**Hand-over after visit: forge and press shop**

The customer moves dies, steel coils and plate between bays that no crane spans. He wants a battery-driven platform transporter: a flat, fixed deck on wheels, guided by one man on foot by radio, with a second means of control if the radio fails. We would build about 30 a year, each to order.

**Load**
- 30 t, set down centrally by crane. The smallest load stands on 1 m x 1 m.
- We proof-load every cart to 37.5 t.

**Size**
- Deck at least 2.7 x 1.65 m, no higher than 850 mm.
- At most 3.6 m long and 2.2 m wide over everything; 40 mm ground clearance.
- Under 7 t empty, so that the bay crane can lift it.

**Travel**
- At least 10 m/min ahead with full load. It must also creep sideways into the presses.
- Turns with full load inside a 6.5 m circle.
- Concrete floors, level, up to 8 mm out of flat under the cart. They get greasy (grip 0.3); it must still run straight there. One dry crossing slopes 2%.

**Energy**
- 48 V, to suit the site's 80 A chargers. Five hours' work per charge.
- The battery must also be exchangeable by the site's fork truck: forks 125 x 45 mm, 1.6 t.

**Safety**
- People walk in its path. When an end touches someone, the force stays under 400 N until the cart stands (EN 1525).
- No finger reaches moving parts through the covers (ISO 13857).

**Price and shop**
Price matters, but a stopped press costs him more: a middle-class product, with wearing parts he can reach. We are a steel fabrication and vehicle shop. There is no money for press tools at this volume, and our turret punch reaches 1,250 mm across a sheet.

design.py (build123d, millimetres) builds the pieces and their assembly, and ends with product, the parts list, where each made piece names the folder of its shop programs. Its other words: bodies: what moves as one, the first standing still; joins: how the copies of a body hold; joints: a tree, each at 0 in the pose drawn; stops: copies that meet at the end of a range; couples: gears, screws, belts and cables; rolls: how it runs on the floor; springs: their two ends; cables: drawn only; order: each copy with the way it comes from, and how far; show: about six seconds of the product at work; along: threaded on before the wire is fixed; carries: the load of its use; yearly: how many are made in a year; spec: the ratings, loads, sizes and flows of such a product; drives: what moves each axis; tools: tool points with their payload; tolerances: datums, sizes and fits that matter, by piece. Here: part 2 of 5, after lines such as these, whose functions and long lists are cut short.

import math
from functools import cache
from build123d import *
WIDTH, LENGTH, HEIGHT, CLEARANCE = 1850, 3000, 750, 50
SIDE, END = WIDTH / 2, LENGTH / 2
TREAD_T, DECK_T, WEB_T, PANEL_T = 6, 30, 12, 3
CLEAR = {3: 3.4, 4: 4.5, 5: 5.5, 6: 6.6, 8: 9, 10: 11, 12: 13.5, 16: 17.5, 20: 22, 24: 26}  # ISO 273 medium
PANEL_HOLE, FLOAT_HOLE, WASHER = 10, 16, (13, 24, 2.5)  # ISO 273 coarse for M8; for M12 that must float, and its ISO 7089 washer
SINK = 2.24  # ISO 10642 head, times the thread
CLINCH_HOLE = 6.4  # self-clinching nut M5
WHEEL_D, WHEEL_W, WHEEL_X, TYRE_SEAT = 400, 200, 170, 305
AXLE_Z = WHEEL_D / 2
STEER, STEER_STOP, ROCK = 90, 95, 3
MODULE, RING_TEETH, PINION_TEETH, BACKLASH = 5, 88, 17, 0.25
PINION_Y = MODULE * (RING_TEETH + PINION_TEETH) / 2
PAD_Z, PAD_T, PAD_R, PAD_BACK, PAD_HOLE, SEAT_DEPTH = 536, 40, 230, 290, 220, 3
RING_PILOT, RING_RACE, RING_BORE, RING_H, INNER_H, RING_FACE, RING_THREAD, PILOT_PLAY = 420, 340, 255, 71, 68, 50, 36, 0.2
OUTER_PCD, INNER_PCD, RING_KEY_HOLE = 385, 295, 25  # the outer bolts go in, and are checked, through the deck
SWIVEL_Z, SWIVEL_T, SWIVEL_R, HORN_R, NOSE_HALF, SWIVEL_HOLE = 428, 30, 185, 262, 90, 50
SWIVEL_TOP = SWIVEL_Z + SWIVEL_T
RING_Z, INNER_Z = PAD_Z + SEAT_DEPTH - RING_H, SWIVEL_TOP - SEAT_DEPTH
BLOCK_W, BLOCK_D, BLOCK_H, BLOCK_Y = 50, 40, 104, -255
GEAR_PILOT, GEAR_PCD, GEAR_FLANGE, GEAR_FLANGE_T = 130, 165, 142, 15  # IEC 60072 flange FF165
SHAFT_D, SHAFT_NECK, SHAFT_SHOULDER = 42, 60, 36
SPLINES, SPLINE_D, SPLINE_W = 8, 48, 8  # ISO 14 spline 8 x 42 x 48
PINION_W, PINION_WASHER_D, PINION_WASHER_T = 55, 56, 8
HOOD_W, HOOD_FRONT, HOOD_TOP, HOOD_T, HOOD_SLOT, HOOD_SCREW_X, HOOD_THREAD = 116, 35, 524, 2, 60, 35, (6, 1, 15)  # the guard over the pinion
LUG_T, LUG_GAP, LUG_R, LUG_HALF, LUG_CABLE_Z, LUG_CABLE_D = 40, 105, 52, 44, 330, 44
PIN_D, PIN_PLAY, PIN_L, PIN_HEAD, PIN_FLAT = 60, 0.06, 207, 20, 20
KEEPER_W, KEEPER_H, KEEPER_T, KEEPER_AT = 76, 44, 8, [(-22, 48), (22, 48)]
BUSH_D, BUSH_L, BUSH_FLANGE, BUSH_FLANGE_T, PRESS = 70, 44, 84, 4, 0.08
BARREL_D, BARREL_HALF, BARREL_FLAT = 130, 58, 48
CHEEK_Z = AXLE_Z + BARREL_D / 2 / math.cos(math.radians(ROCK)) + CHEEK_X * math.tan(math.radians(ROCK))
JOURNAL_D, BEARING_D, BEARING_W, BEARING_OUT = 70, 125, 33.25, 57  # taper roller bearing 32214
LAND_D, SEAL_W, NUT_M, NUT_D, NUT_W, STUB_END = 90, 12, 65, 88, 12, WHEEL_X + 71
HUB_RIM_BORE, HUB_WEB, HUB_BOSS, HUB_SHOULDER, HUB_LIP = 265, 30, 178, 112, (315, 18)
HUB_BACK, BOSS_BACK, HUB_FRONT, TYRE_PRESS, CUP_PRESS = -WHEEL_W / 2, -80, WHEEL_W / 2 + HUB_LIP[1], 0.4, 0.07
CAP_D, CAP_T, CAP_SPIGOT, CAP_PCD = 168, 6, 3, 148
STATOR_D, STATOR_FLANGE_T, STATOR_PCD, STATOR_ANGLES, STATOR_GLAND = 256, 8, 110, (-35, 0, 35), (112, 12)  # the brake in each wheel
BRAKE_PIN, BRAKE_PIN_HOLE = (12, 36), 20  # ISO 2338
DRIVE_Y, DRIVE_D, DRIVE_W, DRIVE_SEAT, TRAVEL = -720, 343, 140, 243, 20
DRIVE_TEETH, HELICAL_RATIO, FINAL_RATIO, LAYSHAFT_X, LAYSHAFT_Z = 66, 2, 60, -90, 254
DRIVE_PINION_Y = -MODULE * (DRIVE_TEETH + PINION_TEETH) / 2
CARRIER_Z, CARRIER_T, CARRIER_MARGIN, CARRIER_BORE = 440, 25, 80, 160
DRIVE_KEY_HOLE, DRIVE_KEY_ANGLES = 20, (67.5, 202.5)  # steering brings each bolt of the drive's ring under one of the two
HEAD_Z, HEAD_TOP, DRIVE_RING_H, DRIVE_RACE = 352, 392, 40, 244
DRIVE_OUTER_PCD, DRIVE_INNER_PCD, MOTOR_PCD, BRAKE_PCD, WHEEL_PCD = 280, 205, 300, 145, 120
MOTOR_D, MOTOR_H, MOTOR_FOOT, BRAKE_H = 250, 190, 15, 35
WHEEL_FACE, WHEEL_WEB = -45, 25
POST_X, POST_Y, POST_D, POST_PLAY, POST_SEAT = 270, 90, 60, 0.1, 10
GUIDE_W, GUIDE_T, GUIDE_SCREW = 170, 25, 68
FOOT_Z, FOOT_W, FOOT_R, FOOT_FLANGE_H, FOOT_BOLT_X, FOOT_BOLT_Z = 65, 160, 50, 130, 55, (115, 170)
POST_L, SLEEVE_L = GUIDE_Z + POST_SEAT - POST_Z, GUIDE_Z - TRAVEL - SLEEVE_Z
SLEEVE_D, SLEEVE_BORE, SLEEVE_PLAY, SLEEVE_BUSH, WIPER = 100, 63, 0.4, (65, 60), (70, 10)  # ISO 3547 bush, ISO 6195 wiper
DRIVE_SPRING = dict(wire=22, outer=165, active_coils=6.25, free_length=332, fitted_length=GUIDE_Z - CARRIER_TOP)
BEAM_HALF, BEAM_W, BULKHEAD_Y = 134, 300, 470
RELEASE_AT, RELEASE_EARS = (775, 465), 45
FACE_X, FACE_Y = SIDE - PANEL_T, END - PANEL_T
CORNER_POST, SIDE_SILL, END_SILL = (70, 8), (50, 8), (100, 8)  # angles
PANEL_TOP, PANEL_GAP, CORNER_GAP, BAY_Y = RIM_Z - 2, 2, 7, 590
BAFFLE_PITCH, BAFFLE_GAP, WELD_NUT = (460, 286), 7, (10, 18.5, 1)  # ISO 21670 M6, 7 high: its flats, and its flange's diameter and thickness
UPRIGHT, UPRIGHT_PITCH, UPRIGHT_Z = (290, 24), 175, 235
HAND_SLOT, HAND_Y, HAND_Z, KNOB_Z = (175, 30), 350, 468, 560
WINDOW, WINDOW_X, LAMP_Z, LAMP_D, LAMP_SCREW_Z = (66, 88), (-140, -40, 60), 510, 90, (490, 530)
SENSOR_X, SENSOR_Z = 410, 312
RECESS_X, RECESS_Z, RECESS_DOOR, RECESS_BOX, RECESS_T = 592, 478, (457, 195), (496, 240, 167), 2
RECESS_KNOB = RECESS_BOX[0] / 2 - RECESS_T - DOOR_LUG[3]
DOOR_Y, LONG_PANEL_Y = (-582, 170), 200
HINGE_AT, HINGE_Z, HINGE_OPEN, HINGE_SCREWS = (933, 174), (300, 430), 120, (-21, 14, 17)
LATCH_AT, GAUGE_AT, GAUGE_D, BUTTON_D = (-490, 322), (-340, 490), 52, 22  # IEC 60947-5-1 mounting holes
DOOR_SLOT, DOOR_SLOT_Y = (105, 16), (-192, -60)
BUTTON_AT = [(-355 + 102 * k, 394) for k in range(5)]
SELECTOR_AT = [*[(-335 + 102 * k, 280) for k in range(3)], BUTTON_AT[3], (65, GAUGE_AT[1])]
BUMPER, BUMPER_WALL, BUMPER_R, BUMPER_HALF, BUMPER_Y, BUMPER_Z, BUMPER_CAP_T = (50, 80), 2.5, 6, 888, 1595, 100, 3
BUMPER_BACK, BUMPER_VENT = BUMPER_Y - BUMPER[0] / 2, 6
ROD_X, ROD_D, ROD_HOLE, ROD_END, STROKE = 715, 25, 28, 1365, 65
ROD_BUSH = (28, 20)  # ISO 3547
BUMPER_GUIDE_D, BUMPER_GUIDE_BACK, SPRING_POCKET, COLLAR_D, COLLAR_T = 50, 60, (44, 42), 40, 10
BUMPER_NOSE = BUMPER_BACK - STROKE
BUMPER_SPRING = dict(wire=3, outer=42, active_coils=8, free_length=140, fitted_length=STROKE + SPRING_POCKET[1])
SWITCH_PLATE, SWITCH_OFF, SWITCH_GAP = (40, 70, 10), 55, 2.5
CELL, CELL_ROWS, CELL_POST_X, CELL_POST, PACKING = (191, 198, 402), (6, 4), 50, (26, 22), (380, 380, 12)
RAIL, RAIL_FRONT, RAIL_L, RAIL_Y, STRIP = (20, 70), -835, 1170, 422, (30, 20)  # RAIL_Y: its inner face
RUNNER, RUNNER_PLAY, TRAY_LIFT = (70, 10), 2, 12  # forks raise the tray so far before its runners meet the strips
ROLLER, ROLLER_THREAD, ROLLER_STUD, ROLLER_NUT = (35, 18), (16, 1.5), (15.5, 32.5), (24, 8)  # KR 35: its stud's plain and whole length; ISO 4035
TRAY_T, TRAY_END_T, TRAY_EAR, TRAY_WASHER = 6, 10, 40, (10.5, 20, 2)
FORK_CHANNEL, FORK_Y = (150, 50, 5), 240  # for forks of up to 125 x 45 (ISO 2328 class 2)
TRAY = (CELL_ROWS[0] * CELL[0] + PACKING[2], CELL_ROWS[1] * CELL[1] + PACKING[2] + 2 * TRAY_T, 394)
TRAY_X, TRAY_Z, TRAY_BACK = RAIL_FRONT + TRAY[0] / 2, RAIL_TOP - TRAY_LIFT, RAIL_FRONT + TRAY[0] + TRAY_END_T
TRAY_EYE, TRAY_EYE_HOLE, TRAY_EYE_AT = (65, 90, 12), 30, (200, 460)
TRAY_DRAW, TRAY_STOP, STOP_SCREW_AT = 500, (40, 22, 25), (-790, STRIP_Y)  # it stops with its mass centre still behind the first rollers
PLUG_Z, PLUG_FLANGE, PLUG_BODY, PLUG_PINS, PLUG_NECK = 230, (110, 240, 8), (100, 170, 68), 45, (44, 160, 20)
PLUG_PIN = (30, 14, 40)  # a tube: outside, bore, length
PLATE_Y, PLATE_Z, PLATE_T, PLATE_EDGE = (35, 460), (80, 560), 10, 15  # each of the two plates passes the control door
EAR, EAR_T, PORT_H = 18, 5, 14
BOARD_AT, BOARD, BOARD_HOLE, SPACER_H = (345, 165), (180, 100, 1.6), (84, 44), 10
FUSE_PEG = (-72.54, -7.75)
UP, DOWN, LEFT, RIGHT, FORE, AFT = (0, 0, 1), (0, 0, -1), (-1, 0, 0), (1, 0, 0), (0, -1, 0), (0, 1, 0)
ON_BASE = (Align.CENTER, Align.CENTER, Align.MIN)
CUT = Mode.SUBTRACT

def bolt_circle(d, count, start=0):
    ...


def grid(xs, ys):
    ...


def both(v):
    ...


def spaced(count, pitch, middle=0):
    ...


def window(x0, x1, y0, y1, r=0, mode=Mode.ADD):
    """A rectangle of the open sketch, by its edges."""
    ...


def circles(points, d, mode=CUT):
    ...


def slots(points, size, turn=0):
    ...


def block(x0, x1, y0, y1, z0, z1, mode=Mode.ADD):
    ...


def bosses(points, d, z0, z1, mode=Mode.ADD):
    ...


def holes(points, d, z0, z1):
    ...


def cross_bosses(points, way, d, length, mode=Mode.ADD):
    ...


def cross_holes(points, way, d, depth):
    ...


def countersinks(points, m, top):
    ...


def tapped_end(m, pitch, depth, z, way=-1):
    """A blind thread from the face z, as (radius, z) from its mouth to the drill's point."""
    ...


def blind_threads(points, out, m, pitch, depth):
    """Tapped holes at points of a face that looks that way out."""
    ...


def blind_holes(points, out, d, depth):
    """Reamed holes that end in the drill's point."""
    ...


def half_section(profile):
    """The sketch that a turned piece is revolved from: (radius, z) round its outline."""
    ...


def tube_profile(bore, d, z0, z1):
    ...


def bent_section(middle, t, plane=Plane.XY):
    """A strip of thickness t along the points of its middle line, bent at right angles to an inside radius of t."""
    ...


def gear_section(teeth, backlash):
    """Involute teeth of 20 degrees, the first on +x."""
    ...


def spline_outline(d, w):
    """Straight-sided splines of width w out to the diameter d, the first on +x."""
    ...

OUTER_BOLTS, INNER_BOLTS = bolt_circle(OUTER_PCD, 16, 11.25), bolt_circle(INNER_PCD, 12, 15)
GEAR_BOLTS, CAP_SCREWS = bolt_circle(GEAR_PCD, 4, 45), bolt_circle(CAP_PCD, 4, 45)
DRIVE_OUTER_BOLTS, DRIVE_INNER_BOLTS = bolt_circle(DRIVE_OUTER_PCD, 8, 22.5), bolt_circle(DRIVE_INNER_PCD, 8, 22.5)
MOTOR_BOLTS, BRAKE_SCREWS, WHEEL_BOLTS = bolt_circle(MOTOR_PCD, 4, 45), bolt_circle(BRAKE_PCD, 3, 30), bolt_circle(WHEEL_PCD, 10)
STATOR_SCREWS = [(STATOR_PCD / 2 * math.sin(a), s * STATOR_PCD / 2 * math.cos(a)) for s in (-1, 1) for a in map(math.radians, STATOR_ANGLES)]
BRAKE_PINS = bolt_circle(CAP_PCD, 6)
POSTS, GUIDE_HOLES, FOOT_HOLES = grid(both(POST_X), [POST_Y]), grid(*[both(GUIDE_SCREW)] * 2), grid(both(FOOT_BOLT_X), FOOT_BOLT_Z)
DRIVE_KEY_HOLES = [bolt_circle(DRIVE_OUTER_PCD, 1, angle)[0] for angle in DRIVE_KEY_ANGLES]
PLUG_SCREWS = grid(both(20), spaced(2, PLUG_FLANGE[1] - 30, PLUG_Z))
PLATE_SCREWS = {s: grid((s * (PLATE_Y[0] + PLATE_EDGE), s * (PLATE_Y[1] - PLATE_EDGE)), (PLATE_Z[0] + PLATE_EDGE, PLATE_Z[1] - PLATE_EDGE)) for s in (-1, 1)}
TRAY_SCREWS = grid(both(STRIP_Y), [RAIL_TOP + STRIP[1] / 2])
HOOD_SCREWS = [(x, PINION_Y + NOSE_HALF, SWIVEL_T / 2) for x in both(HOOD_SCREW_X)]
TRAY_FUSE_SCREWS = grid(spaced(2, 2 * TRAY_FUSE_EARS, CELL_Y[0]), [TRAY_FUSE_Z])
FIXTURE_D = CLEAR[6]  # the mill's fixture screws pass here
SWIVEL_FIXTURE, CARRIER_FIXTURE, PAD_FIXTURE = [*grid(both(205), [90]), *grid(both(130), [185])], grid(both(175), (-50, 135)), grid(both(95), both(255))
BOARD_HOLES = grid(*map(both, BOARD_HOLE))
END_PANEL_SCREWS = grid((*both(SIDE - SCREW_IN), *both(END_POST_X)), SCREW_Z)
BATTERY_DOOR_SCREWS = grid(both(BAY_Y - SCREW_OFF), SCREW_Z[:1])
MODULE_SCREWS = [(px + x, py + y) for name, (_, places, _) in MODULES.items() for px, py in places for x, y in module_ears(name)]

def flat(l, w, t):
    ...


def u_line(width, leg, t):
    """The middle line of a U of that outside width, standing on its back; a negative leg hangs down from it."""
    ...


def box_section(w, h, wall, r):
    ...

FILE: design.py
def make_battery_door():
    with BuildPart() as part:
        with BuildSketch():
            window(PANEL_GAP - BAY_Y, BAY_Y - PANEL_GAP, CLEARANCE, PANEL_TOP, 2)
            slots(grid(spaced(6, UPRIGHT_PITCH), [UPRIGHT_Z]), UPRIGHT, 90)
            slots(grid(both(HAND_Y), [HAND_Z]), HAND_SLOT)
            circles([*grid(both(HAND_Y), [KNOB_Z]), *BATTERY_DOOR_SCREWS], PANEL_HOLE)
        extrude(amount=PANEL_T)
    return part.part


DOOR_HINGE_SCREWS = [(HINGE_AT[1] + HINGE_SCREWS[0], z + k) for z in HINGE_Z for k in both(HINGE_SCREWS[2])]
DOOR_HOLES = [LATCH_AT, *BUTTON_AT[:3], BUTTON_AT[4], *SELECTOR_AT]


def make_control_door():
    with BuildPart() as part:
        with BuildSketch():
            window(*DOOR_Y, CLEARANCE + 8, PANEL_TOP - 4, 2)
            circles(DOOR_HOLES, BUTTON_D + 0.5)
            circles([GAUGE_AT], GAUGE_D + 0.5)
            slots(grid(DOOR_SLOT_Y, [GAUGE_AT[1]]), DOOR_SLOT)
        extrude(amount=PANEL_T)
        holes(DOOR_HINGE_SCREWS, CLINCH_HOLE, 0, PANEL_T)
    return part.part


def make_end_panel():
    w, h = RECESS_DOOR[0] / 2 + PANEL_GAP, RECESS_DOOR[1] / 2 + PANEL_GAP
    with BuildPart() as part:
        with BuildSketch():
            window(CORNER_GAP - SIDE, SIDE - CORNER_GAP, CLEARANCE, PANEL_TOP, 2)
            window(RECESS_X - w, RECESS_X + w, RECESS_Z - h, RECESS_Z + h, 4, CUT)
            with Locations(*grid(WINDOW_X, [LAMP_Z])):
                RectangleRounded(*WINDOW, 10, mode=CUT)
            circles(END_PANEL_SCREWS, PANEL_HOLE)
            circles(grid(both(SENSOR_X), [SENSOR_Z]), 30.5)
            circles(grid(both(ROD_X), [BUMPER_Z]), BUMPER_GUIDE_D + 6)
        extrude(amount=PANEL_T)
    return part.part


def make_recess_door():
    with BuildPart() as part:
        with BuildSketch():
            RectangleRounded(*RECESS_DOOR, 3)
            SlotOverall(*HAND_SLOT, mode=CUT)
            circles(grid(both(RECESS_KNOB), [0]), PANEL_HOLE)
        extrude(amount=PANEL_T)
    return part.part


# ==== Bumpers

def make_bumper_bar():
    """It swings on the upright screw of each rod, whose lock nut is left just clear, so that one end gives way alone"""
    w, h = BUMPER
    with BuildPart() as part:
        extrude(box_section(w, h, BUMPER_WALL, BUMPER_R), BUMPER_HALF + w, both=True)
        with BuildSketch():
            Polygon((w - BUMPER_HALF, -w), (BUMPER_HALF - w, -w), (BUMPER_HALF + w, w), (-BUMPER_HALF - w, w), align=None)
        extrude(amount=h, both=True, mode=Mode.INTERSECT)
        cross_holes([(x, w / 2, 0) for x in both(ROD_X)], FORE, ROD_HOLE, BUMPER_WALL)
        holes(grid(both(ROD_X), [0]), CLEAR[8], -h / 2, h / 2)
        holes([(0, 0)], BUMPER_VENT, -h / 2, BUMPER_WALL - h / 2)  # vent
    return part.part


def make_bumper_cap():
    with BuildPart() as part:
        with BuildSketch():
            RectangleRounded(68, BUMPER[1] - 2, BUMPER_R)
        extrude(amount=BUMPER_CAP_T)
    return part.part


ROD_PIN = 20  # from the rod's end to its screw
ROD_L = BUMPER_Y + ROD_PIN - ROD_END
ROD_PROFILE = [(ROD_D / 2 - 1, 0), (ROD_D / 2, 1), (ROD_D / 2, ROD_L - 1), (ROD_D / 2 - 1, ROD_L)]
ROD_THREAD = (10, 1.5, 20)


def make_bumper_rod():
    with BuildPart() as part:
        revolve(half_section([(0, 0), *ROD_PROFILE, *tapped_end(*ROD_THREAD, ROD_L)]), Axis.Z)
        cross_holes([(0, -ROD_D / 2, ROD_PIN)], AFT, 8, ROD_D)
    return part.part


GUIDE_LENGTH, GUIDE_STEP = BUMPER_NOSE - ROD_END, FACE_Y - END_SILL[1] - ROD_END
GUIDE_FLOOR, GUIDE_WAY = GUIDE_LENGTH - SPRING_POCKET[1], ROD_D + 1
BUMPER_GUIDE_OUTSIDE = [(BUMPER_GUIDE_BACK / 2, 0), (BUMPER_GUIDE_BACK / 2, GUIDE_STEP), (BUMPER_GUIDE_D / 2 - 0.1, GUIDE_STEP), (BUMPER_GUIDE_D / 2 - 0.1, GUIDE_LENGTH - 1), (BUMPER_GUIDE_D / 2 - 1.1, GUIDE_LENGTH)]
ROD_SEATS = [[(ROD_BUSH[0] / 2 + 0.5, z), (ROD_BUSH[0] / 2, z + s), (ROD_BUSH[0] / 2, z + s * ROD_BUSH[1]), (GUIDE_WAY / 2, z + s * ROD_BUSH[1])] for z, s in ((GUIDE_FLOOR, -1), (0, 1))]
POCKET_PROFILE = [(SPRING_POCKET[0] / 2, GUIDE_LENGTH), (SPRING_POCKET[0] / 2, GUIDE_FLOOR)]


def make_bumper_guide():
    with BuildPart() as part:
        revolve(half_section([*BUMPER_GUIDE_OUTSIDE, *POCKET_PROFILE, *ROD_SEATS[0], *ROD_SEATS[1][::-1]]), Axis.Z)
    return part.part


def washer(bore, d, t):
    with BuildPart() as part:
        with BuildSketch():
            Circle(d / 2)
            Circle(bore / 2, mode=CUT)
        extrude(amount=t)
    return part.part


def make_bumper_collar():
    """Its arm stands before the switch, and leaves it after 3 of the stroke"""
    with BuildPart() as part:
        with BuildSketch():
            SlotCenterPoint((SWITCH_OFF / 2, 0), (SWITCH_OFF, 0), COLLAR_D)
            Circle(CLEAR[10] / 2, mode=CUT)
        extrude(amount=COLLAR_T)
    return part.part


def coil(spring):
    return washer(spring["outer"] - 2 * spring["wire"], spring["outer"], spring["fitted_length"])


def make_bumper_spring():
    return coil(BUMPER_SPRING)


# ==== Load wheel set: y points to the steering motor

def make_swivel_plate():
    """Its two horns pass under the limit switches and meet the steering stop."""
    with BuildPart() as part:
        with BuildSketch():
            Circle(HORN_R)
            horns = [Vector(s * BLOCK_W / 2, y).rotate(Axis.Z, s * STEER_STOP) for s, y in ((1, -100), (1, -2 * HORN_R), (-1, -2 * HORN_R), (-1, -100))]
            Polygon(horns[3], horns[2], (-2 * HORN_R, -2 * HORN_R), (2 * HORN_R, -2 * HORN_R), horns[1], horns[0], align=None, mode=CUT)
            Circle(SWIVEL_R)
            window(-NOSE_HALF, NOSE_HALF, 0, PINION_Y + NOSE_HALF, 20)
            Circle(SWIVEL_HOLE / 2, mode=CUT)
        extrude(amount=SWIVEL_T)
        holes([(0, 0)], RING_RACE + PILOT_PLAY, SWIVEL_T - SEAT_DEPTH, SWIVEL_T)
        holes(INNER_BOLTS, CLEAR[16], 0, SWIVEL_T)
        holes([(0, PINION_Y)], GEAR_PILOT, 0, SWIVEL_T)
        holes([(x, PINION_Y + y) for x, y in GEAR_BOLTS], 12, 0, SWIVEL_T)
        holes(SWIVEL_FIXTURE, FIXTURE_D, 0, SWIVEL_T)
        blind_threads(HOOD_SCREWS, AFT, *HOOD_THREAD)
    return part.part


HOOD_BACK, HOOD_RELIEF, HOOD_SCREW_DROP = NOSE_HALF + HOOD_T, 2 * HOOD_T + 1, HOOD_TOP - SWIVEL_Z - SWIVEL_T / 2
HOOD_LINES = [u_line(HOOD_W, HOOD_TOP - SWIVEL_TOP - 1, HOOD_T), [(-HOOD_FRONT, HOOD_T / 2), (HOOD_BACK - HOOD_T / 2, HOOD_T / 2), (HOOD_BACK - HOOD_T / 2, HOOD_SCREW_DROP + 12)]]


def make_pinion_guard():
    """A lid with three folded walls, lying on its back; it keeps a hand out of the mesh while a side panel is off."""
    with BuildPart() as part:
        extrude(Pos(Y=-HOOD_FRONT) * bent_section(HOOD_LINES[0], HOOD_T, Plane.XZ), HOOD_FRONT + HOOD_BACK - HOOD_RELIEF, dir=AFT)
        extrude(bent_section(HOOD_LINES[1], HOOD_T, Plane.YZ), HOOD_W / 2 - HOOD_RELIEF, both=True)
        with BuildSketch():  # it slides off past the pinion's washer
            with Locations((0, -HOOD_SLOT / 2)):
                SlotOverall(2 * HOOD_SLOT, HOOD_SLOT, rotation=90)
        extrude(amount=HOOD_T, mode=CUT)
        cross_holes([(x, HOOD_BACK, HOOD_SCREW_DROP) for x in both(HOOD_SCREW_X)], FORE, CLEAR[6], HOOD_T)
    return part.part


def make_yoke_lug():
    with BuildPart() as part:
        with BuildSketch():
            Circle(LUG_R)
            Polygon((-LUG_R, 0), (LUG_R, 0), (LUG_HALF, SWIVEL_Z - AXLE_Z), (-LUG_HALF, SWIVEL_Z - AXLE_Z), align=None)
        extrude(amount=LUG_T)
        holes([(0, 0)], PIN_D, 0, LUG_T)
        holes([(0, LUG_CABLE_Z - AXLE_Z)], LUG_CABLE_D, 0, LUG_T)
        holes(KEEPER_AT, 10, 0, LUG_T)
    return part.part


def make_yoke_cheek():
    return flat(LUG_GAP, SWIVEL_Z - CHEEK_Z, WEB_T)


LAND_END, THREAD_START = WHEEL_X - BEARING_OUT, WHEEL_X + BEARING_OUT - 4
STUB_PROFILE = [(BARREL_D / 2, BARREL_HALF - 1), (BARREL_D / 2 - 1, BARREL_HALF), (LAND_D / 2, BARREL_HALF), (LAND_D / 2, LAND_END - 2), (LAND_D / 2 - 1, LAND_END), (JOURNAL_D / 2, LAND_END),
                (JOURNAL_D / 2, THREAD_START - 3), (NUT_M / 2, THREAD_START), (NUT_M / 2, STUB_END - 1.5), (NUT_M / 2 - 1.5, STUB_END)]
STUB_RELIEF = (61.5, THREAD_START, THREAD_START + 4.15)
GREASE_WAY, GREASE_THREAD, STATOR_THREAD = 5, (6, 8), (10, 1.5, 20)
STATOR_HOLES = {s: [(y, x, s * BARREL_HALF) for x, y in STATOR_SCREWS] for s in (-1, 1)}


def make_rocker():
    """Two stub axles on a barrel, whose ends carry the brakes; the pin crosses it along y, and is greased from below, between its bushes."""
    stub = [*STUB_PROFILE[:7], (NUT_M / 2, THREAD_START), (STUB_RELIEF[0] / 2, STUB_RELIEF[1]), (STUB_RELIEF[0] / 2, STUB_RELIEF[2]), (NUT_M / 2, STUB_RELIEF[2]), *STUB_PROFILE[8:]]
    with BuildPart() as part:
        revolve(half_section([(0, -STUB_END), *[(r, -z) for r, z in stub[::-1]], *stub, (0, STUB_END)]), Axis.Z)
        for s in (-1, 1):
            block(-BARREL_D, BARREL_D, s * BARREL_FLAT, s * BARREL_D, -BARREL_HALF, BARREL_HALF, CUT)
        cross_holes([(0, -BARREL_FLAT, 0)], AFT, BUSH_D, 2 * BARREL_FLAT)
        cross_holes([(BARREL_D / 2, 0, 0)], LEFT, GREASE_WAY, BARREL_D / 2)
        cross_holes([(BARREL_D / 2, 0, 0)], LEFT, *GREASE_THREAD)
        for s, points in STATOR_HOLES.items():
            blind_threads(points, (0, 0, s), *STATOR_THREAD)
    return part.part


BUSH_OUTSIDE = [(BUSH_FLANGE / 2, -BUSH_FLANGE_T), (BUSH_FLANGE / 2, 0), ((BUSH_D + PRESS) / 2, 0), ((BUSH_D + PRESS) / 2, BUSH_L - 2), ((BUSH_D + PRESS) / 2 - 0.7, BUSH_L)]
BUSH_BORE = PIN_D + PRESS / 2  # it closes when the bush is pressed in
BUSH_INSIDE = [(BUSH_BORE / 2 + 0.5, BUSH_L), (BUSH_BORE / 2, BUSH_L - 0.5), (BUSH_BORE / 2, -BUSH_FLANGE_T)]


def make_flanged_bush():
    with BuildPart() as part:
        revolve(half_section(BUSH_OUTSIDE + BUSH_INSIDE), Axis.Z)
    return part.part


PIN_R, CENTRE_HOLE = (PIN_D - PIN_PLAY) / 2, 5
PIN_PROFILE = [(PIN_R - 1, 0), (PIN_R, 1), (PIN_R, PIN_L - 2.5), (PIN_R - 1, PIN_L)]
PIN_SLOT = (PIN_HEAD - KEEPER_T - 0.5, PIN_HEAD + 0.5)


def make_rocker_pin():
    with BuildPart() as part:
        revolve(half_section([(0, 0), *PIN_PROFILE, (CENTRE_HOLE * math.tan(math.radians(30)), PIN_L), (0, PIN_L - CENTRE_HOLE)]), Axis.Z)
        block(PIN_FLAT, PIN_D, -PIN_D, PIN_D, *PIN_SLOT, CUT)
    return part.part


def make_keeper_plate():
    with BuildPart() as part:  # DIN 15058 style
        with BuildSketch():
            window(-KEEPER_W / 2, KEEPER_W / 2, PIN_FLAT + 0.3, PIN_FLAT + KEEPER_H, 3)
            circles(KEEPER_AT, CLEAR[10])
        extrude(amount=KEEPER_T)
    return part.part


HUB_DRAFT, HUB_FILLET, CAP_THREAD = 2.5, 10, (8, 1.25, 16)
CUP_R, CUP_Z, SEAT_R = (BEARING_D - CUP_PRESS) / 2, BEARING_OUT - BEARING_W, (TYRE_SEAT + TYRE_PRESS) / 2
HUB_RIM = [(SEAT_R - 1, HUB_BACK), (SEAT_R, HUB_BACK + 3), (SEAT_R, WHEEL_W / 2), (HUB_LIP[0] / 2, WHEEL_W / 2), (HUB_LIP[0] / 2, HUB_FRONT - 1), (HUB_LIP[0] / 2 - 1, HUB_FRONT)]
HUB_BORES = [[(CUP_R + 1, end), (CUP_R, end - 2 * s), (CUP_R, s * CUP_Z), (HUB_SHOULDER / 2, s * CUP_Z)] for s, end in ((1, HUB_FRONT), (-1, BOSS_BACK))]


def hub_section(rim, bore, stock=0):
    """The rim from back to front, the bore from front to back, and between them the two pockets, drafted from the web; stock raises both ends."""
    def pocket(s, rim_end, boss_end):
        lean = lambda end: (abs(end) + stock - HUB_WEB / 2) * math.tan(math.radians(HUB_DRAFT))
        return [(HUB_RIM_BORE / 2 + lean(rim_end), rim_end + s * stock), (HUB_RIM_BORE / 2, s * HUB_WEB / 2), (HUB_BOSS / 2, s * HUB_WEB / 2), (HUB_BOSS / 2 - lean(boss_end), boss_end + s * stock)]

    with BuildSketch(Plane.XZ) as sketch:
        Polygon(*rim, *pocket(1, HUB_FRONT, HUB_FRONT), *bore, *pocket(-1, HUB_BACK, BOSS_BACK)[::-1], align=None)
        fillet([v for v in sketch.vertices() if math.isclose(abs(v.Y), HUB_WEB / 2)], HUB_FILLET)
    return sketch.sketch


def make_wheel_hub():
    """The tyre is pressed on from the back, against the lip; its seat is 0.4 over the band's free bore. The brake lies in the back pocket, and six pins turn its discs."""
    with BuildPart() as part:
        revolve(hub_section(HUB_RIM, [*HUB_BORES[0], *HUB_BORES[1][::-1]]), Axis.Z)
        blind_threads([(x, y, HUB_FRONT) for x, y in CAP_SCREWS], UP, *CAP_THREAD)
        blind_holes([(x, y, BOSS_BACK) for x, y in BRAKE_PINS], DOWN, BRAKE_PIN[0], BRAKE_PIN_HOLE)
    return part.part


CAP_PROFILE = [(CAP_D / 2, -CAP_T), (CAP_D / 2, 0), (BEARING_D / 2 - 0.1, 0), (BEARING_D / 2 - 0.1, CAP_SPIGOT - 0.5), (BEARING_D / 2 - 0.6, CAP_SPIGOT)]


def make_hub_cap():
    with BuildPart() as part:
        revolve(half_section([(0, -CAP_T), *CAP_PROFILE, (0, CAP_SPIGOT)]), Axis.Z)
        holes(CAP_SCREWS, CLEAR[8], -CAP_T, 0)
    return part.part


def make_steering_pinion():
    with BuildPart() as part:
        extrude(gear_section(PINION_TEETH, BACKLASH), PINION_W, dir=UP)
        revolve(half_section([(0, 0), (SHAFT_D / 2 + 1, 0), (SHAFT_D / 2, 1), (SHAFT_D / 2, PINION_W), (0, PINION_W)]), Axis.Z, mode=CUT)
        with BuildSketch():
            Polygon(*spline_outline(SPLINE_D, SPLINE_W), align=None)
        extrude(amount=PINION_W, mode=CUT)
    return part.part


def make_pinion_washer():
    with BuildPart() as part:
        Cylinder(PINION_WASHER_D / 2, PINION_WASHER_T, align=ON_BASE)
        countersinks([(0, 0)], 10, PINION_WASHER_T)
    return part.part


# ==== Drive suspension

CARRIER_TAB = 85


def make_drive_carrier():
    wing, tab = POST_X + CARRIER_MARGIN, DRIVE_PINION_Y - CARRIER_TAB
    side = [(CARRIER_TAB, tab), (CARRIER_TAB, -190), (wing, 60), (wing, POST_Y + CARRIER_MARGIN)]
    with BuildPart() as part:
        with BuildSketch() as outline:
            Polygon(*side, *[(-x, y) for x, y in side[::-1]], align=None)
            fillet(outline.vertices(), 20)
        extrude(amount=CARRIER_T)
        holes([(0, 0)], CARRIER_BORE, 0, CARRIER_T)
        holes([(0, DRIVE_PINION_Y)], GEAR_PILOT, 0, CARRIER_T)
        holes(POSTS, SLEEVE_D + SLEEVE_PLAY, 0, CARRIER_T)
        holes([*MOTOR_BOLTS, *[(x, DRIVE_PINION_Y + y) for x, y in GEAR_BOLTS]], 12, 0, CARRIER_T)
        countersinks(DRIVE_INNER_BOLTS, 12, CARRIER_T)
        holes(DRIVE_KEY_HOLES, DRIVE_KEY_HOLE, 0, CARRIER_T)
        holes(CARRIER_FIXTURE, FIXTURE_D, 0, CARRIER_T)
    return part.part


SLEEVE_END = [(WIPER[0] / 2 + 0.5, 0), (WIPER[0] / 2, 1), (WIPER[0] / 2, WIPER[1]), (SLEEVE_BUSH[0] / 2 + 0.5, WIPER[1]), (SLEEVE_BUSH[0] / 2, WIPER[1] + 1),
              (SLEEVE_BUSH[0] / 2, WIPER[1] + SLEEVE_BUSH[1]), (SLEEVE_BORE / 2, WIPER[1] + SLEEVE_BUSH[1])]
SLEEVE_ENDS = [SLEEVE_END, [(r, SLEEVE_L - z) for r, z in SLEEVE_END]]


def make_guide_sleeve():
    """Reaches from near the floor to the deck, so that the tyre's pull hardly cocks it. Both are welded into the carrier on a jig of two bars."""
    with BuildPart() as part:
        revolve(half_section([(SLEEVE_D / 2, 0), (SLEEVE_D / 2, SLEEVE_L), *SLEEVE_ENDS[1], *SLEEVE_ENDS[0][::-1]]), Axis.Z)
    return part.part


POST_PROFILE = [(POST_D / 2 - 1, 0), (POST_D / 2, 2.5), (POST_D / 2, POST_L - 1), (POST_D / 2 - 1, POST_L)]
POST_THREADS = (20, 2.5, 130), (12, 1.75, 25)


def make_guide_post():
    """The long bolt in its foot draws the spring down from its free length, and lets it out again."""
    with BuildPart() as part:
        revolve(half_section([*tapped_end(*POST_THREADS[0], 0, 1)[::-1], *POST_PROFILE, *tapped_end(*POST_THREADS[1], POST_L)]), Axis.Z)
    return part.part


def make_guide_plate():
    """It floats on its screws, as the foot does on its bolts; both are tightened once the post has found its place in the sleeve."""
    with BuildPart() as part:
        with BuildSketch():
            RectangleRounded(GUIDE_W, GUIDE_W, 15)
        extrude(amount=GUIDE_T)
        holes([(0, 0)], POST_D + POST_PLAY, 0, POST_SEAT)
        countersinks([(0, 0)], 12, GUIDE_T)
        holes(GUIDE_HOLES, FLOAT_HOLE, 0, GUIDE_T)
    return part.part


FOOT_REACH = -BULKHEAD_Y - 1.5 * WEB_T - DRIVE_Y - POST_Y


def make_foot_plate():
    with BuildPart() as part:
        with BuildSketch() as outline:
            Polygon((-FOOT_R, -FOOT_R), (FOOT_R, -FOOT_R), (FOOT_R, 0), (FOOT_W / 2, FOOT_REACH), (-FOOT_W / 2, FOOT_REACH), (-FOOT_R, 0), align=None)
            fillet(outline.vertices().group_by(Axis.Y)[0], FOOT_R - 10)
        extrude(amount=GUIDE_T)
        holes([(0, 0)], POST_D + POST_PLAY, GUIDE_T - POST_SEAT, GUIDE_T)
        holes([(0, 0)], CLEAR[20], 0, GUIDE_T)
    return part.part


def make_foot_flange():
    with BuildPart() as part:
        with BuildSketch():
            window(-FOOT_W / 2, FOOT_W / 2, FOOT_Z, FOOT_Z + FOOT_FLANGE_H)
            circles(FOOT_HOLES, FLOAT_HOLE)
        extrude(amount=WEB_T)
    return part.part


def make_drive_spring():
    return coil(DRIVE_SPRING)


# ==== Battery tray and the plates of the electrics

TRAY_LINE, FORK_LINE = u_line(TRAY[1], TRAY[2], TRAY_T), u_line(*FORK_CHANNEL)


def make_battery_tray():
    with BuildPart() as part:
        extrude(bent_section(TRAY_LINE, TRAY_T, Plane.YZ), TRAY[0] / 2, both=True)
    return part.part


def make_fork_channel():
    """Lies back up under the tray. A truck takes the drawn tray on its forks, raises it over its stop screws and backs out; set down, its runners stand on two timbers, which leave the forks room."""
    with BuildPart() as part:
        extrude(bent_section(FORK_LINE, FORK_CHANNEL[2], Plane.YZ), TRAY[0] / 2, both=True)
    return part.part


def make_tray_front():
    """Its ears meet the ends of the rail strips, and are screwed to them."""
    with BuildPart() as part:
        with BuildSketch():
            window(*both(TRAY[1] / 2), TRAY_Z, TRAY_Z + TRAY[2])
            window(*both(RAIL_Y + RAIL[0]), TRAY_Z, TRAY_Z + TRAY_EAR, 5)
            circles(TRAY_SCREWS, CLEAR[12])
        extrude(amount=TRAY_END_T)
    return part.part


def make_tray_end():
    with BuildPart() as part:
        with BuildSketch():
            window(*both(TRAY[1] / 2), TRAY_Z, TRAY_Z + TRAY[2])
        extrude(amount=TRAY_END_T)
        holes(PLUG_SCREWS + TRAY_FUSE_SCREWS, 8, 0, TRAY_END_T)
    return part.part


def make_tray_runner():
    return flat(TRAY[0], *RUNNER)


def make_tray_eye():
    """The tray is drawn to its stop by the front two; once it is out of the cart, it may be hoisted by all four."""
    l, h, t = TRAY_EYE
    with BuildPart() as part:
        with BuildSketch() as outline:
            window(0, l, -h / 2, h / 2)
            fillet(outline.vertices().group_by(Axis.X)[-1], TRAY_EYE_HOLE)
            circles([(l / 2, 0)], TRAY_EYE_HOLE)
        extrude(amount=t)
    return part.part


def make_tray_stop():
    return flat(*TRAY_STOP)


BOARD_SCREWS = [(BOARD_AT[0] + y, BOARD_AT[1] + z) for y, z in BOARD_HOLES]
PLATE_TAPPED = {-1: {6: [p for p in MODULE_SCREWS if p[0] < 0]}, 1: {6: [p for p in MODULE_SCREWS if p[0] > 0], 3: BOARD_SCREWS}}


def unit_plate(s):
    """Stands on the partition, toward end A (s = -1) or end B (s = 1), with its units facing the control door."""
    with BuildPart() as part:
        with BuildSketch():
            window(s * PLATE_Y[0], s * PLATE_Y[1], *PLATE_Z, 10)
            circles(PLATE_SCREWS[s], CLEAR[8])
        extrude(amount=PLATE_T)
        for m, points in PLATE_TAPPED[s].items():
            holes(points, m, 0, PLATE_T)
    return part.part


def make_power_plate():
    return unit_plate(-1)


def make_controller_plate():
    return unit_plate(1)


def make_stop_relay_board():
    with BuildPart() as part:
        with BuildSketch():
            Rectangle(*BOARD[:2])
            circles(BOARD_HOLES, 3.2)
            circles([FUSE_PEG], 2.7)
        extrude(amount=BOARD[2])
    return part.part


# ==== Bought: screws

@cache
def cap_screw(m, length):
    """ISO 4762."""
    head, key = {3: (5.5, 2.5), 4: (7, 3), 5: (8.5, 4), 6: (10, 5), 8: (13, 6), 10: (16, 8), 12: (18, 10), 16: (24, 14)}[m]
    with BuildPart() as part:
        revolve(half_section([(0, -length), (m / 2, -length), (m / 2, 0), (head / 2, 0), (head / 2, m), (0, m)]), Axis.Z)
        extrude(hexagon(key, m), -0.55 * m, mode=CUT)
    return part.part

@cache
def button_screw(m, length):
    """ISO 7380."""
    head, high, key = {5: (9.5, 2.75, 3), 8: (14, 4.4, 5)}[m]
    with BuildPart() as part:
        with BuildSketch(Plane.XZ):
            with BuildLine():
                Polyline((0.22 * head, high), (0, high), (0, -length), (m / 2, -length), (m / 2, 0), (head / 2, 0), (head / 2, 0.15 * high))
                RadiusArc((head / 2, 0.15 * high), (0.22 * head, high), -0.55 * head)
            make_face()
        revolve(axis=Axis.Z)
        extrude(hexagon(key, high), -0.6 * high, mode=CUT)
    return part.part


@cache
def sunk_screw(m, length):
    """ISO 10642."""
    r = SINK * m / 2
    with BuildPart() as part:
        revolve(half_section([(0, -length), (m / 2, -length), (m / 2, m / 2 - r), (r, 0), (0, 0)]), Axis.Z)
        extrude(hexagon({8: 5, 10: 6, 12: 8}[m], 0), -0.44 * m, mode=CUT)
    return part.part


@cache
def hex_bolt(m, length):
    """ISO 4017."""
    flats, high = {10: (16, 6.4), 12: (18, 7.5), 16: (24, 10), 20: (30, 12.5)}[m]
    with BuildPart() as part:
        extrude(hexagon(flats, 0), high)
        bosses([(0, 0)], m, -length, 0)
    return part.part


def hexagon(flats, z):
    with BuildSketch(Plane.XY.offset(z)) as sketch:
        RegularPolygon(flats / 2, 6, major_radius=False)
    return sketch.sketch


def panel_nut(m, flats, t):
    with BuildPart() as part:
        extrude(hexagon(flats, 0), t)
        holes([(0, 0)], m, 0, t)
    return part.part


def turned(profile):
    with BuildPart() as part:
        revolve(half_section(profile), Axis.Z)
    return part.part


def make_clinch_nut():
    return turned([(2.5, -0.9), (CLINCH_HOLE / 2, -0.9), (CLINCH_HOLE / 2, 0), (4.35, 0), (4.35, 2), (2.5, 2)])


def make_baffle_nut():
    flats, flange, t = WELD_NUT
    with BuildPart() as part:
        add(panel_nut(6, flats, BAFFLE_GAP))
        revolve(half_section(tube_profile(6, flange, 0, t)), Axis.Z)
    return part.part


def make_grease_nipple():
    """DIN 71412 A."""
    with BuildPart() as part:
        revolve(half_section([(0, -5.5), (3, -5.5), (3, 3), (2.3, 4), (2.3, 5.5), (3.25, 7), (3.25, 8.5), (2, 10), (0, 10)]), Axis.Z)
        extrude(hexagon(7, 0), 3)
    return part.part


def make_lock_nut():
    """ISO 7040, M8."""
    with BuildPart() as part:
        add(panel_nut(8, 13, 6.8))
        revolve(half_section(tube_profile(8, 12.2, 6.8, 9.2)), Axis.Z)
    return part.part


def make_brake_pin():
    d, l = BRAKE_PIN
    return turned([(0, 0), (0.4 * d, 0), (d / 2, 0.1 * d), (d / 2, l - 0.1 * d), (0.4 * d, l), (0, l)])


def make_board_spacer():
    with BuildPart() as part:
        extrude(hexagon(5.5, 0), SPACER_H)
        bosses([(0, 0)], 3, -6, 0)
        holes([(0, 0)], 3, SPACER_H - 7, SPACER_H)
    return part.part


# ==== Bought: running gear

def make_slewing_gear_ring():
    with BuildPart() as part:
        extrude(gear_section(RING_TEETH, 0.1), RING_FACE, dir=UP)
        bosses([(0, 0)], RING_PILOT, RING_FACE, RING_H)
        holes([(0, 0)], RING_RACE + 0.4, 0, RING_H)
        holes(RING_THREADS, 16, RING_H - RING_THREAD, RING_H)
        with Locations((0, 0, RACE_Z - RING_Z)):
            Torus(RING_RACE / 2, 10.2, mode=CUT)
    return part.part


RACE_Z, RING_THREADS = RING_Z + 32, bolt_circle(OUTER_PCD, 16, 11.25 - 180 / RING_TEETH)


def make_slewing_inner_ring():
    """With its row of balls."""
    with BuildPart() as part:
        revolve(half_section(tube_profile(RING_BORE, RING_RACE, 0, INNER_H)), Axis.Z)
        with Locations((0, 0, RACE_Z - INNER_Z)):
            Torus(RING_RACE / 2, 10)
        holes(INNER_BOLTS, 16, 0, RING_THREAD)
    return part.part


def gearbox(d, length):
    """A planetary gearbox behind a square flange; the shaft leaves along +z, from a neck that holds its bearing close to the pinion."""
    with BuildPart() as part:
        with BuildSketch():
            RectangleRounded(GEAR_FLANGE, GEAR_FLANGE, 10)
            circles(GEAR_BOLTS, CLEAR[12])
        extrude(amount=-GEAR_FLANGE_T)
        revolve(half_section([(0, 30), (45, 30), (48, 12), (GEAR_PILOT / 2 - 1, 12), (GEAR_PILOT / 2 - 0.02, 11), (GEAR_PILOT / 2 - 0.02, -5), (d / 2, -5), (d / 2, 8 - length), (d / 2 - 8, -length), (0, -length)]), Axis.Z)
        holes([(0, 0)], SHAFT_NECK + 0.2, -50, 30)
        holes([(0, 0)], 72.2, -50, -20)
    return part.part


STEER_GEARBOX, STEER_MOTOR, SMALL_GEARBOX, SMALL_MOTOR, STEER_MOTOR_D = 170, 175, 105, 120, 125
BRAKE_OUTLET = (20, -280)
STEER_PLUG, SMALL_PLUG = (0, -105, -190), (95, 0, -170)


def make_steering_gearbox():
    return gearbox(138, STEER_GEARBOX)


def make_drive_steering_gearbox():
    return gearbox(130, SMALL_GEARBOX)


def servo_profile(top, length):
    r, end = STEER_MOTOR_D / 2, top - length
    return [(0, top), (r - 3, top), (r - 3, top - 12), (r, top - 12), (r, end + 32), (r - 8, end + 32), (r - 8, end + 4), (r - 12, end), (0, end)]


def make_steering_motor():
    x, y, z = STEER_PLUG
    with BuildPart() as part:
        revolve(half_section(servo_profile(-STEER_GEARBOX, STEER_MOTOR)), Axis.Z)
        block(-30, 30, y - 20, -50, z - 80, z - 20)
        bosses([(x, y)], 32, z - 20, z)
        bosses(grid(both(BRAKE_OUTLET[0]), [y]), 12, BRAKE_OUTLET[1], z - 80)
    return part.part


def make_drive_steering_motor():
    x, y, z = SMALL_PLUG
    with BuildPart() as part:
        revolve(half_section(servo_profile(-SMALL_GEARBOX, SMALL_MOTOR)), Axis.Z)
        block(50, x - 15, y - 20, y + 20, z - 18, z + 18)
        cross_bosses([SMALL_PLUG], LEFT, 26, 15)
    return part.part


SHAFT_END = SHAFT_SHOULDER + PINION_W - 1


def output_shaft():
    with BuildPart() as part:
        revolve(half_section([(0, -49.9), (36, -49.9), (36, -20.1), (SHAFT_NECK / 2, -20.1), (SHAFT_NECK / 2, SHAFT_SHOULDER), (SHAFT_D / 2, SHAFT_SHOULDER), (SHAFT_D / 2, SHAFT_END), (0, SHAFT_END)]), Axis.Z)
        with BuildSketch(Plane.XY.offset(SHAFT_SHOULDER)):
            Polygon(*spline_outline(SPLINE_D - 0.6, SPLINE_W - 0.12), align=None)
        extrude(amount=SHAFT_END - SHAFT_SHOULDER)
        holes([(0, 0)], 10, SHAFT_END - 24, SHAFT_END)
    return part.part


def tyre(d, w, seat):
    with BuildPart() as part:
        with BuildSketch(Plane.XZ) as section:
            Polygon((seat / 2, -w / 2), (seat / 2 + 10, -w / 2), (d / 2, 5 - w / 2), (d / 2, w / 2 - 5), (seat / 2 + 10, w / 2), (seat / 2, w / 2), align=None)
            fillet(section.vertices().group_by(Axis.X)[-1], 6)
        revolve(axis=Axis.Z)
    return part.part


def make_bearing_cone():
    """With its rollers."""
    return turned([(JOURNAL_D / 2, 0), (45, 0), (45, 3), (52, 3), (58, BEARING_W - 6), (48, BEARING_W - 3), (48, BEARING_W), (JOURNAL_D / 2, BEARING_W)])


def make_bearing_cup():
    return turned([(52.1, 0), (BEARING_D / 2, 0), (BEARING_D / 2, BEARING_W - 6), (58.1, BEARING_W - 6), (52.1, 3)])


def make_hub_seal():
    return turned([(LAND_D / 2, 0), (BEARING_D / 2, 0), (BEARING_D / 2, SEAL_W), (BEARING_D / 2 - 4, SEAL_W), (BEARING_D / 2 - 4, 3), (LAND_D / 2 + 3, 3), (LAND_D / 2 + 3, 9), (LAND_D / 2, 9)])


def make_axle_locknut():
    with BuildPart() as part:
        revolve(half_section(tube_profile(NUT_M, NUT_D, 0, NUT_W)), Axis.Z)
        with PolarLocations(NUT_D / 2, 4):
            Box(6, 7, NUT_W, align=ON_BASE, mode=CUT)
    return part.part


STATOR_BACK = BARREL_HALF - WHEEL_X
DISCS = (STATOR_BACK + STATOR_FLANGE_T, BOSS_BACK - 2)


def make_wheel_brake():
    """Flange, case and magnet, about the wheel's middle; on its back are the lead's gland and the two screws that lift it by hand."""
    r = STATOR_D / 2
    with BuildPart() as part:
        revolve(half_section([(LAND_D / 2 + 0.1, STATOR_BACK), (r, STATOR_BACK), (r, -35), (93, -35), (93, DISCS[1]), (r - 7, DISCS[1]), (r - 7, DISCS[0]), (LAND_D / 2 + 0.1, DISCS[0])]), Axis.Z)
        bosses([(STATOR_GLAND[0], 0)], 12, STATOR_BACK - STATOR_GLAND[1], STATOR_BACK)
        bosses(bolt_circle(2 * STATOR_GLAND[0], 2, 15), 13, STATOR_BACK - 5, STATOR_BACK)
        holes(STATOR_SCREWS, CLEAR[10], STATOR_BACK, DISCS[0])
    return part.part


def make_wheel_brake_discs():
    with BuildPart() as part:
        revolve(half_section(tube_profile(130, STATOR_D - 14.2, DISCS[0] + 0.1, DISCS[1] - 0.1)), Axis.Z)
        holes(BRAKE_PINS, BRAKE_PIN[0] + 0.3, *DISCS)
    return part.part


def proximity_switch(threaded, length):
    return turned([(0, 0), (9, 0), (9, threaded), (7, threaded), (7, length), (0, length)])


def dry_bush(shaft, d, length):
    return washer(shaft + 0.1, d, length)


def make_wiper():
    """Its case lies on z = 0, and its lip looks along +z."""
    d, h = WIPER
    return turned([(POST_D / 2 + 2, 0), (d / 2, 0), (d / 2, h - 3), (POST_D / 2 + 2, h - 3), (POST_D / 2, h - 0.5), (POST_D / 2, h - 3)])


def make_drive_gear_ring():
    with BuildPart() as part:
        extrude(gear_section(DRIVE_TEETH, 0.1), DRIVE_RING_H, dir=UP)
        holes([(0, 0)], DRIVE_RACE + 0.4, 0, DRIVE_RING_H)
        holes(DRIVE_OUTER_BOLTS, CLEAR[12], 0, DRIVE_RING_H)
        holes(DRIVE_OUTER_BOLTS, 20, DRIVE_RING_H - 13, DRIVE_RING_H)
        with Locations((0, 0, 20)):
            Torus(DRIVE_RACE / 2, 6.2, mode=CUT)
    return part.part


def make_drive_inner_ring():
    top = CARRIER_Z - HEAD_TOP
    with BuildPart() as part:
        revolve(half_section([(65, 6), (DRIVE_RACE / 2, 6), (DRIVE_RACE / 2, top), (CARRIER_BORE / 2 - 0.03, top), (CARRIER_BORE / 2 - 0.03, top + 7), (CARRIER_BORE / 2 - 1, top + 8), (65, top + 8)]), Axis.Z)
        with Locations((0, 0, 20)):
            Torus(DRIVE_RACE / 2, 6)
        holes(DRIVE_INNER_BOLTS, 12, top - 26, top)
    return part.part


def make_drive_gearbox():
    """The head under the slewing ring holds the helical stage, the leg beside the wheel the bevel and planetary stages."""
    axle = DRIVE_D / 2
    with BuildPart() as part:
        with BuildSketch(Plane.YZ.offset(-195)):
            circles([(0, axle)], 240, Mode.ADD)
            Polygon((-116, axle + 30), (116, axle + 30), (70, HEAD_Z + 8), (-70, HEAD_Z + 8), align=None)
        extrude(amount=110)
        chamfer(part.faces().sort_by(Axis.X)[0].edges(), 10)
        bosses([(0, 0)], 312, HEAD_Z, HEAD_TOP)
        bosses([(LAYSHAFT_X, 0)], 32, LAYSHAFT_Z - 5, HEAD_Z)
        bosses([(0, 0)], DRIVE_RACE + 0.3, HEAD_TOP, HEAD_TOP + 4)
        holes(DRIVE_OUTER_BOLTS, 12, HEAD_TOP - 24, HEAD_TOP)
        holes([(0, 0)], 50.2, HEAD_Z + 8, HEAD_TOP + 4)
        holes([(0, 0)], 62, HEAD_Z + 8, HEAD_Z + 30)
        holes([(LAYSHAFT_X, 0)], 121, HEAD_Z + 8, HEAD_Z + 30)
        holes([(LAYSHAFT_X, 0)], 20.2, LAYSHAFT_Z - 1, HEAD_Z + 8)
        cross_holes([(-85, 0, axle)], LEFT, 90.2, 85)
        cross_holes([(-100.5, 0, axle)], LEFT, 212, 69.5)
    return part.part


def make_gearbox_input():
    with BuildPart() as part:
        revolve(half_section([(0, HEAD_Z + 8.1), (30, HEAD_Z + 8.1), (30, HEAD_Z + 29.9), (25, HEAD_Z + 29.9), (25, CARRIER_Z), (0, CARRIER_Z)]), Axis.Z)
        extrude(hexagon(27, CARRIER_Z), -40, mode=CUT)
    return part.part


def make_gearbox_layshaft():
    """The helical wheel on the bevel pinion's shaft."""
    return turned([(0, LAYSHAFT_Z), (10, LAYSHAFT_Z), (10, HEAD_Z + 8.1), (59.5, HEAD_Z + 8.1), (59.5, HEAD_Z + 29.9), (0, HEAD_Z + 29.9)])


def make_gearbox_output():
    with BuildPart() as part:
        revolve(half_section([(0, -169.9), (105, -169.9), (105, -100.6), (45, -100.6), (45, -80), (75, -80), (75, WHEEL_FACE), (40, WHEEL_FACE), (40, WHEEL_FACE + 20), (0, WHEEL_FACE + 20)]), Axis.Z)
        holes(WHEEL_BOLTS, 12, WHEEL_FACE - 26, WHEEL_FACE)
    return part.part


def make_drive_wheel_centre():
    r, w, back = DRIVE_SEAT / 2, DRIVE_W / 2, WHEEL_FACE + WHEEL_WEB
    with BuildPart() as part:
        revolve(half_section([(40.02, WHEEL_FACE), (r - 16, WHEEL_FACE), (r - 12, -w), (r, -w), (r, w), (r - 12, w), (r - 20, back), (40.02, back)]), Axis.Z)
        holes(WHEEL_BOLTS, CLEAR[12], WHEEL_FACE, back)
    return part.part


MOTOR_GLANDS, ENCODER_PLUG, BRAKE_PLUG = [(140, 60, z) for z in (110, 140, 170)], (-140, 45, 140), (-110, 30, 17)
BRAKE_LEVER = (110, 30, 17)


def make_traction_motor():
    r = MOTOR_D / 2
    fins = [p for z in range(30, MOTOR_H - 30, 20) for p in ((r, z), (r - 8, z), (r - 8, z + 10), (r, z + 10))]
    with BuildPart() as part:
        revolve(half_section([(17.6, -8), (CARRIER_BORE / 2 - 1, -8), (CARRIER_BORE / 2 - 0.03, -7), (CARRIER_BORE / 2 - 0.03, 0), (r, 0), *fins, (r, MOTOR_H - 8), (r - 8, MOTOR_H), (17.6, MOTOR_H),
                              (17.6, MOTOR_H - 25), (76, MOTOR_H - 25), (76, 25), (17.6, 25)]), Axis.Z)
        with BuildSketch():
            with PolarLocations(MOTOR_PCD / 2 - 15, 4, 45):
                SlotOverall(66, 36)
            circles(MOTOR_BOLTS, CLEAR[12])
        extrude(amount=MOTOR_FOOT)
        block(r - 20, r + 35, -45, 45, 92, MOTOR_H - 4)
        cross_bosses(MOTOR_GLANDS, FORE, 26, 15)
        block(20 - r, -r - 30, -30, 30, 120, 160)
        cross_bosses([ENCODER_PLUG], FORE, 16, 15)
        holes(BRAKE_SCREWS, 6, MOTOR_H - 16, MOTOR_H)
    return part.part


def make_traction_rotor():
    with BuildPart() as part:
        revolve(half_section([(0, -CARRIER_T), (17.5, -CARRIER_T), (17.5, 25.1), (25, 25.1), (25, 35), (75.5, 35), (75.5, MOTOR_H - 35), (25, MOTOR_H - 35), (25, MOTOR_H - 25.1), (17.5, MOTOR_H - 25.1), (17.5, MOTOR_H), (0, MOTOR_H)]), Axis.Z)
        extrude(hexagon(27, -CARRIER_T), -35)
        extrude(hexagon(22, MOTOR_H), 14)
    return part.part


def make_traction_brake():
    x, y, z = BRAKE_PLUG
    with BuildPart() as part:
        revolve(half_section([(20, 0), (85, 0), (85, BRAKE_H), (0, BRAKE_H), (0, 16), (20, 16), (20, 12.2), (63, 12.2), (63, 3.8), (20, 3.8)]), Axis.Z)
        block(x - 12, -75, -15, y - 10, z - 12, z + 12)
        cross_bosses([BRAKE_PLUG], FORE, 12, 10)
        block(75, BRAKE_LEVER[0] + 12, -15, y - 10, z - 8, z + 8)
        cross_bosses([BRAKE_LEVER], FORE, 10, 10)
        holes(BRAKE_SCREWS, CLEAR[6], 0, BRAKE_H)
        holes(BRAKE_SCREWS, 11, BRAKE_H - 7, BRAKE_H)
    return part.part


def make_brake_disc():
    with BuildPart() as part:
        bosses([(0, 0)], 124, 4, 12)
        extrude(hexagon(22, 0), 14, mode=CUT)
    return part.part


RELEASE_OUTLET = (20, -45, 22)


def make_release_handle():
    """Lifts the traction brake through a Bowden cable for towing; the tow switch beside it lifts the eight wheel brakes."""
    x, y, z = RELEASE_OUTLET
    with BuildPart() as part:
        with BuildSketch():
            RectangleRounded(60, 2 * RELEASE_EARS + 20, 6)
            circles(grid([0], both(RELEASE_EARS)), CLEAR[6])
        extrude(amount=EAR_T)
        block(-15, 30, y + 12, -y - 12, 0, 36)
        cross_bosses([RELEASE_OUTLET], AFT, 10, 12)
        cross_bosses([(30, 10, z)], RIGHT, 18, 75)
    return part.part


# ==== Bought: electrics and fittings

def make_roller_stud():
    (m, _), (_, w), (_, stud) = ROLLER_THREAD, ROLLER, ROLLER_STUD
    with BuildPart() as part:
        revolve(half_section([(0, -stud), (m / 2 - 1, -stud), (m / 2, 1 - stud), (m / 2, 0), (13.5, 0), (13.5, 0.8), (10, 0.8), (10, w + 1), (13.5, w + 1), (13.5, w + 1.5), (0, w + 1.5)]), Axis.Z)
        extrude(hexagon(8, w + 1.5), -6, mode=CUT)
    return part.part


def make_roller_ring():
    return turned(tube_profile(20.1, ROLLER[0], 0.9, ROLLER[1] + 0.9))


def make_cell_packing():
    """A pack of thin leaves, pushed in after the cells; as many go in as make them stand tight."""
    w, h, t = PACKING
    with BuildPart() as part:
        Box(w, t, h, align=ON_BASE)
        chamfer(part.faces().sort_by(Axis.Z)[0].edges().sort_by(Axis.Y)[-1], TRAY_T)
    return part.part


def connector_half():
    with BuildPart() as part:
        with BuildSketch():
            RectangleRounded(*PLUG_FLANGE[:2], 8)
            circles([(y, z - PLUG_Z) for y, z in PLUG_SCREWS], CLEAR[8])
        extrude(amount=PLUG_FLANGE[2])
        with BuildSketch():
            RectangleRounded(*PLUG_BODY[:2], 8)
        extrude(amount=PLUG_BODY[2])
    return part.part


PLUG_GLAND = (PLUG_BODY[0] / 2 + PORT_H, 38)


def make_battery_socket():
    """On the tray's end: it finds its plug as the tray rolls home. Its live contacts lie sunk, each round a peg that keeps a finger out."""
    (d, bore, l), poles = PLUG_PIN, grid([0], both(PLUG_PINS))
    with BuildPart() as part:
        add(connector_half())
        holes(poles, d, PLUG_BODY[2] - l - 4, PLUG_BODY[2])
        bosses(poles, bore - 1, PLUG_BODY[2] - l - 4, PLUG_BODY[2])
        cross_bosses([(-PLUG_GLAND[0], 0, PLUG_GLAND[1])], RIGHT, 32, 2 * PLUG_GLAND[0])
    return part.part
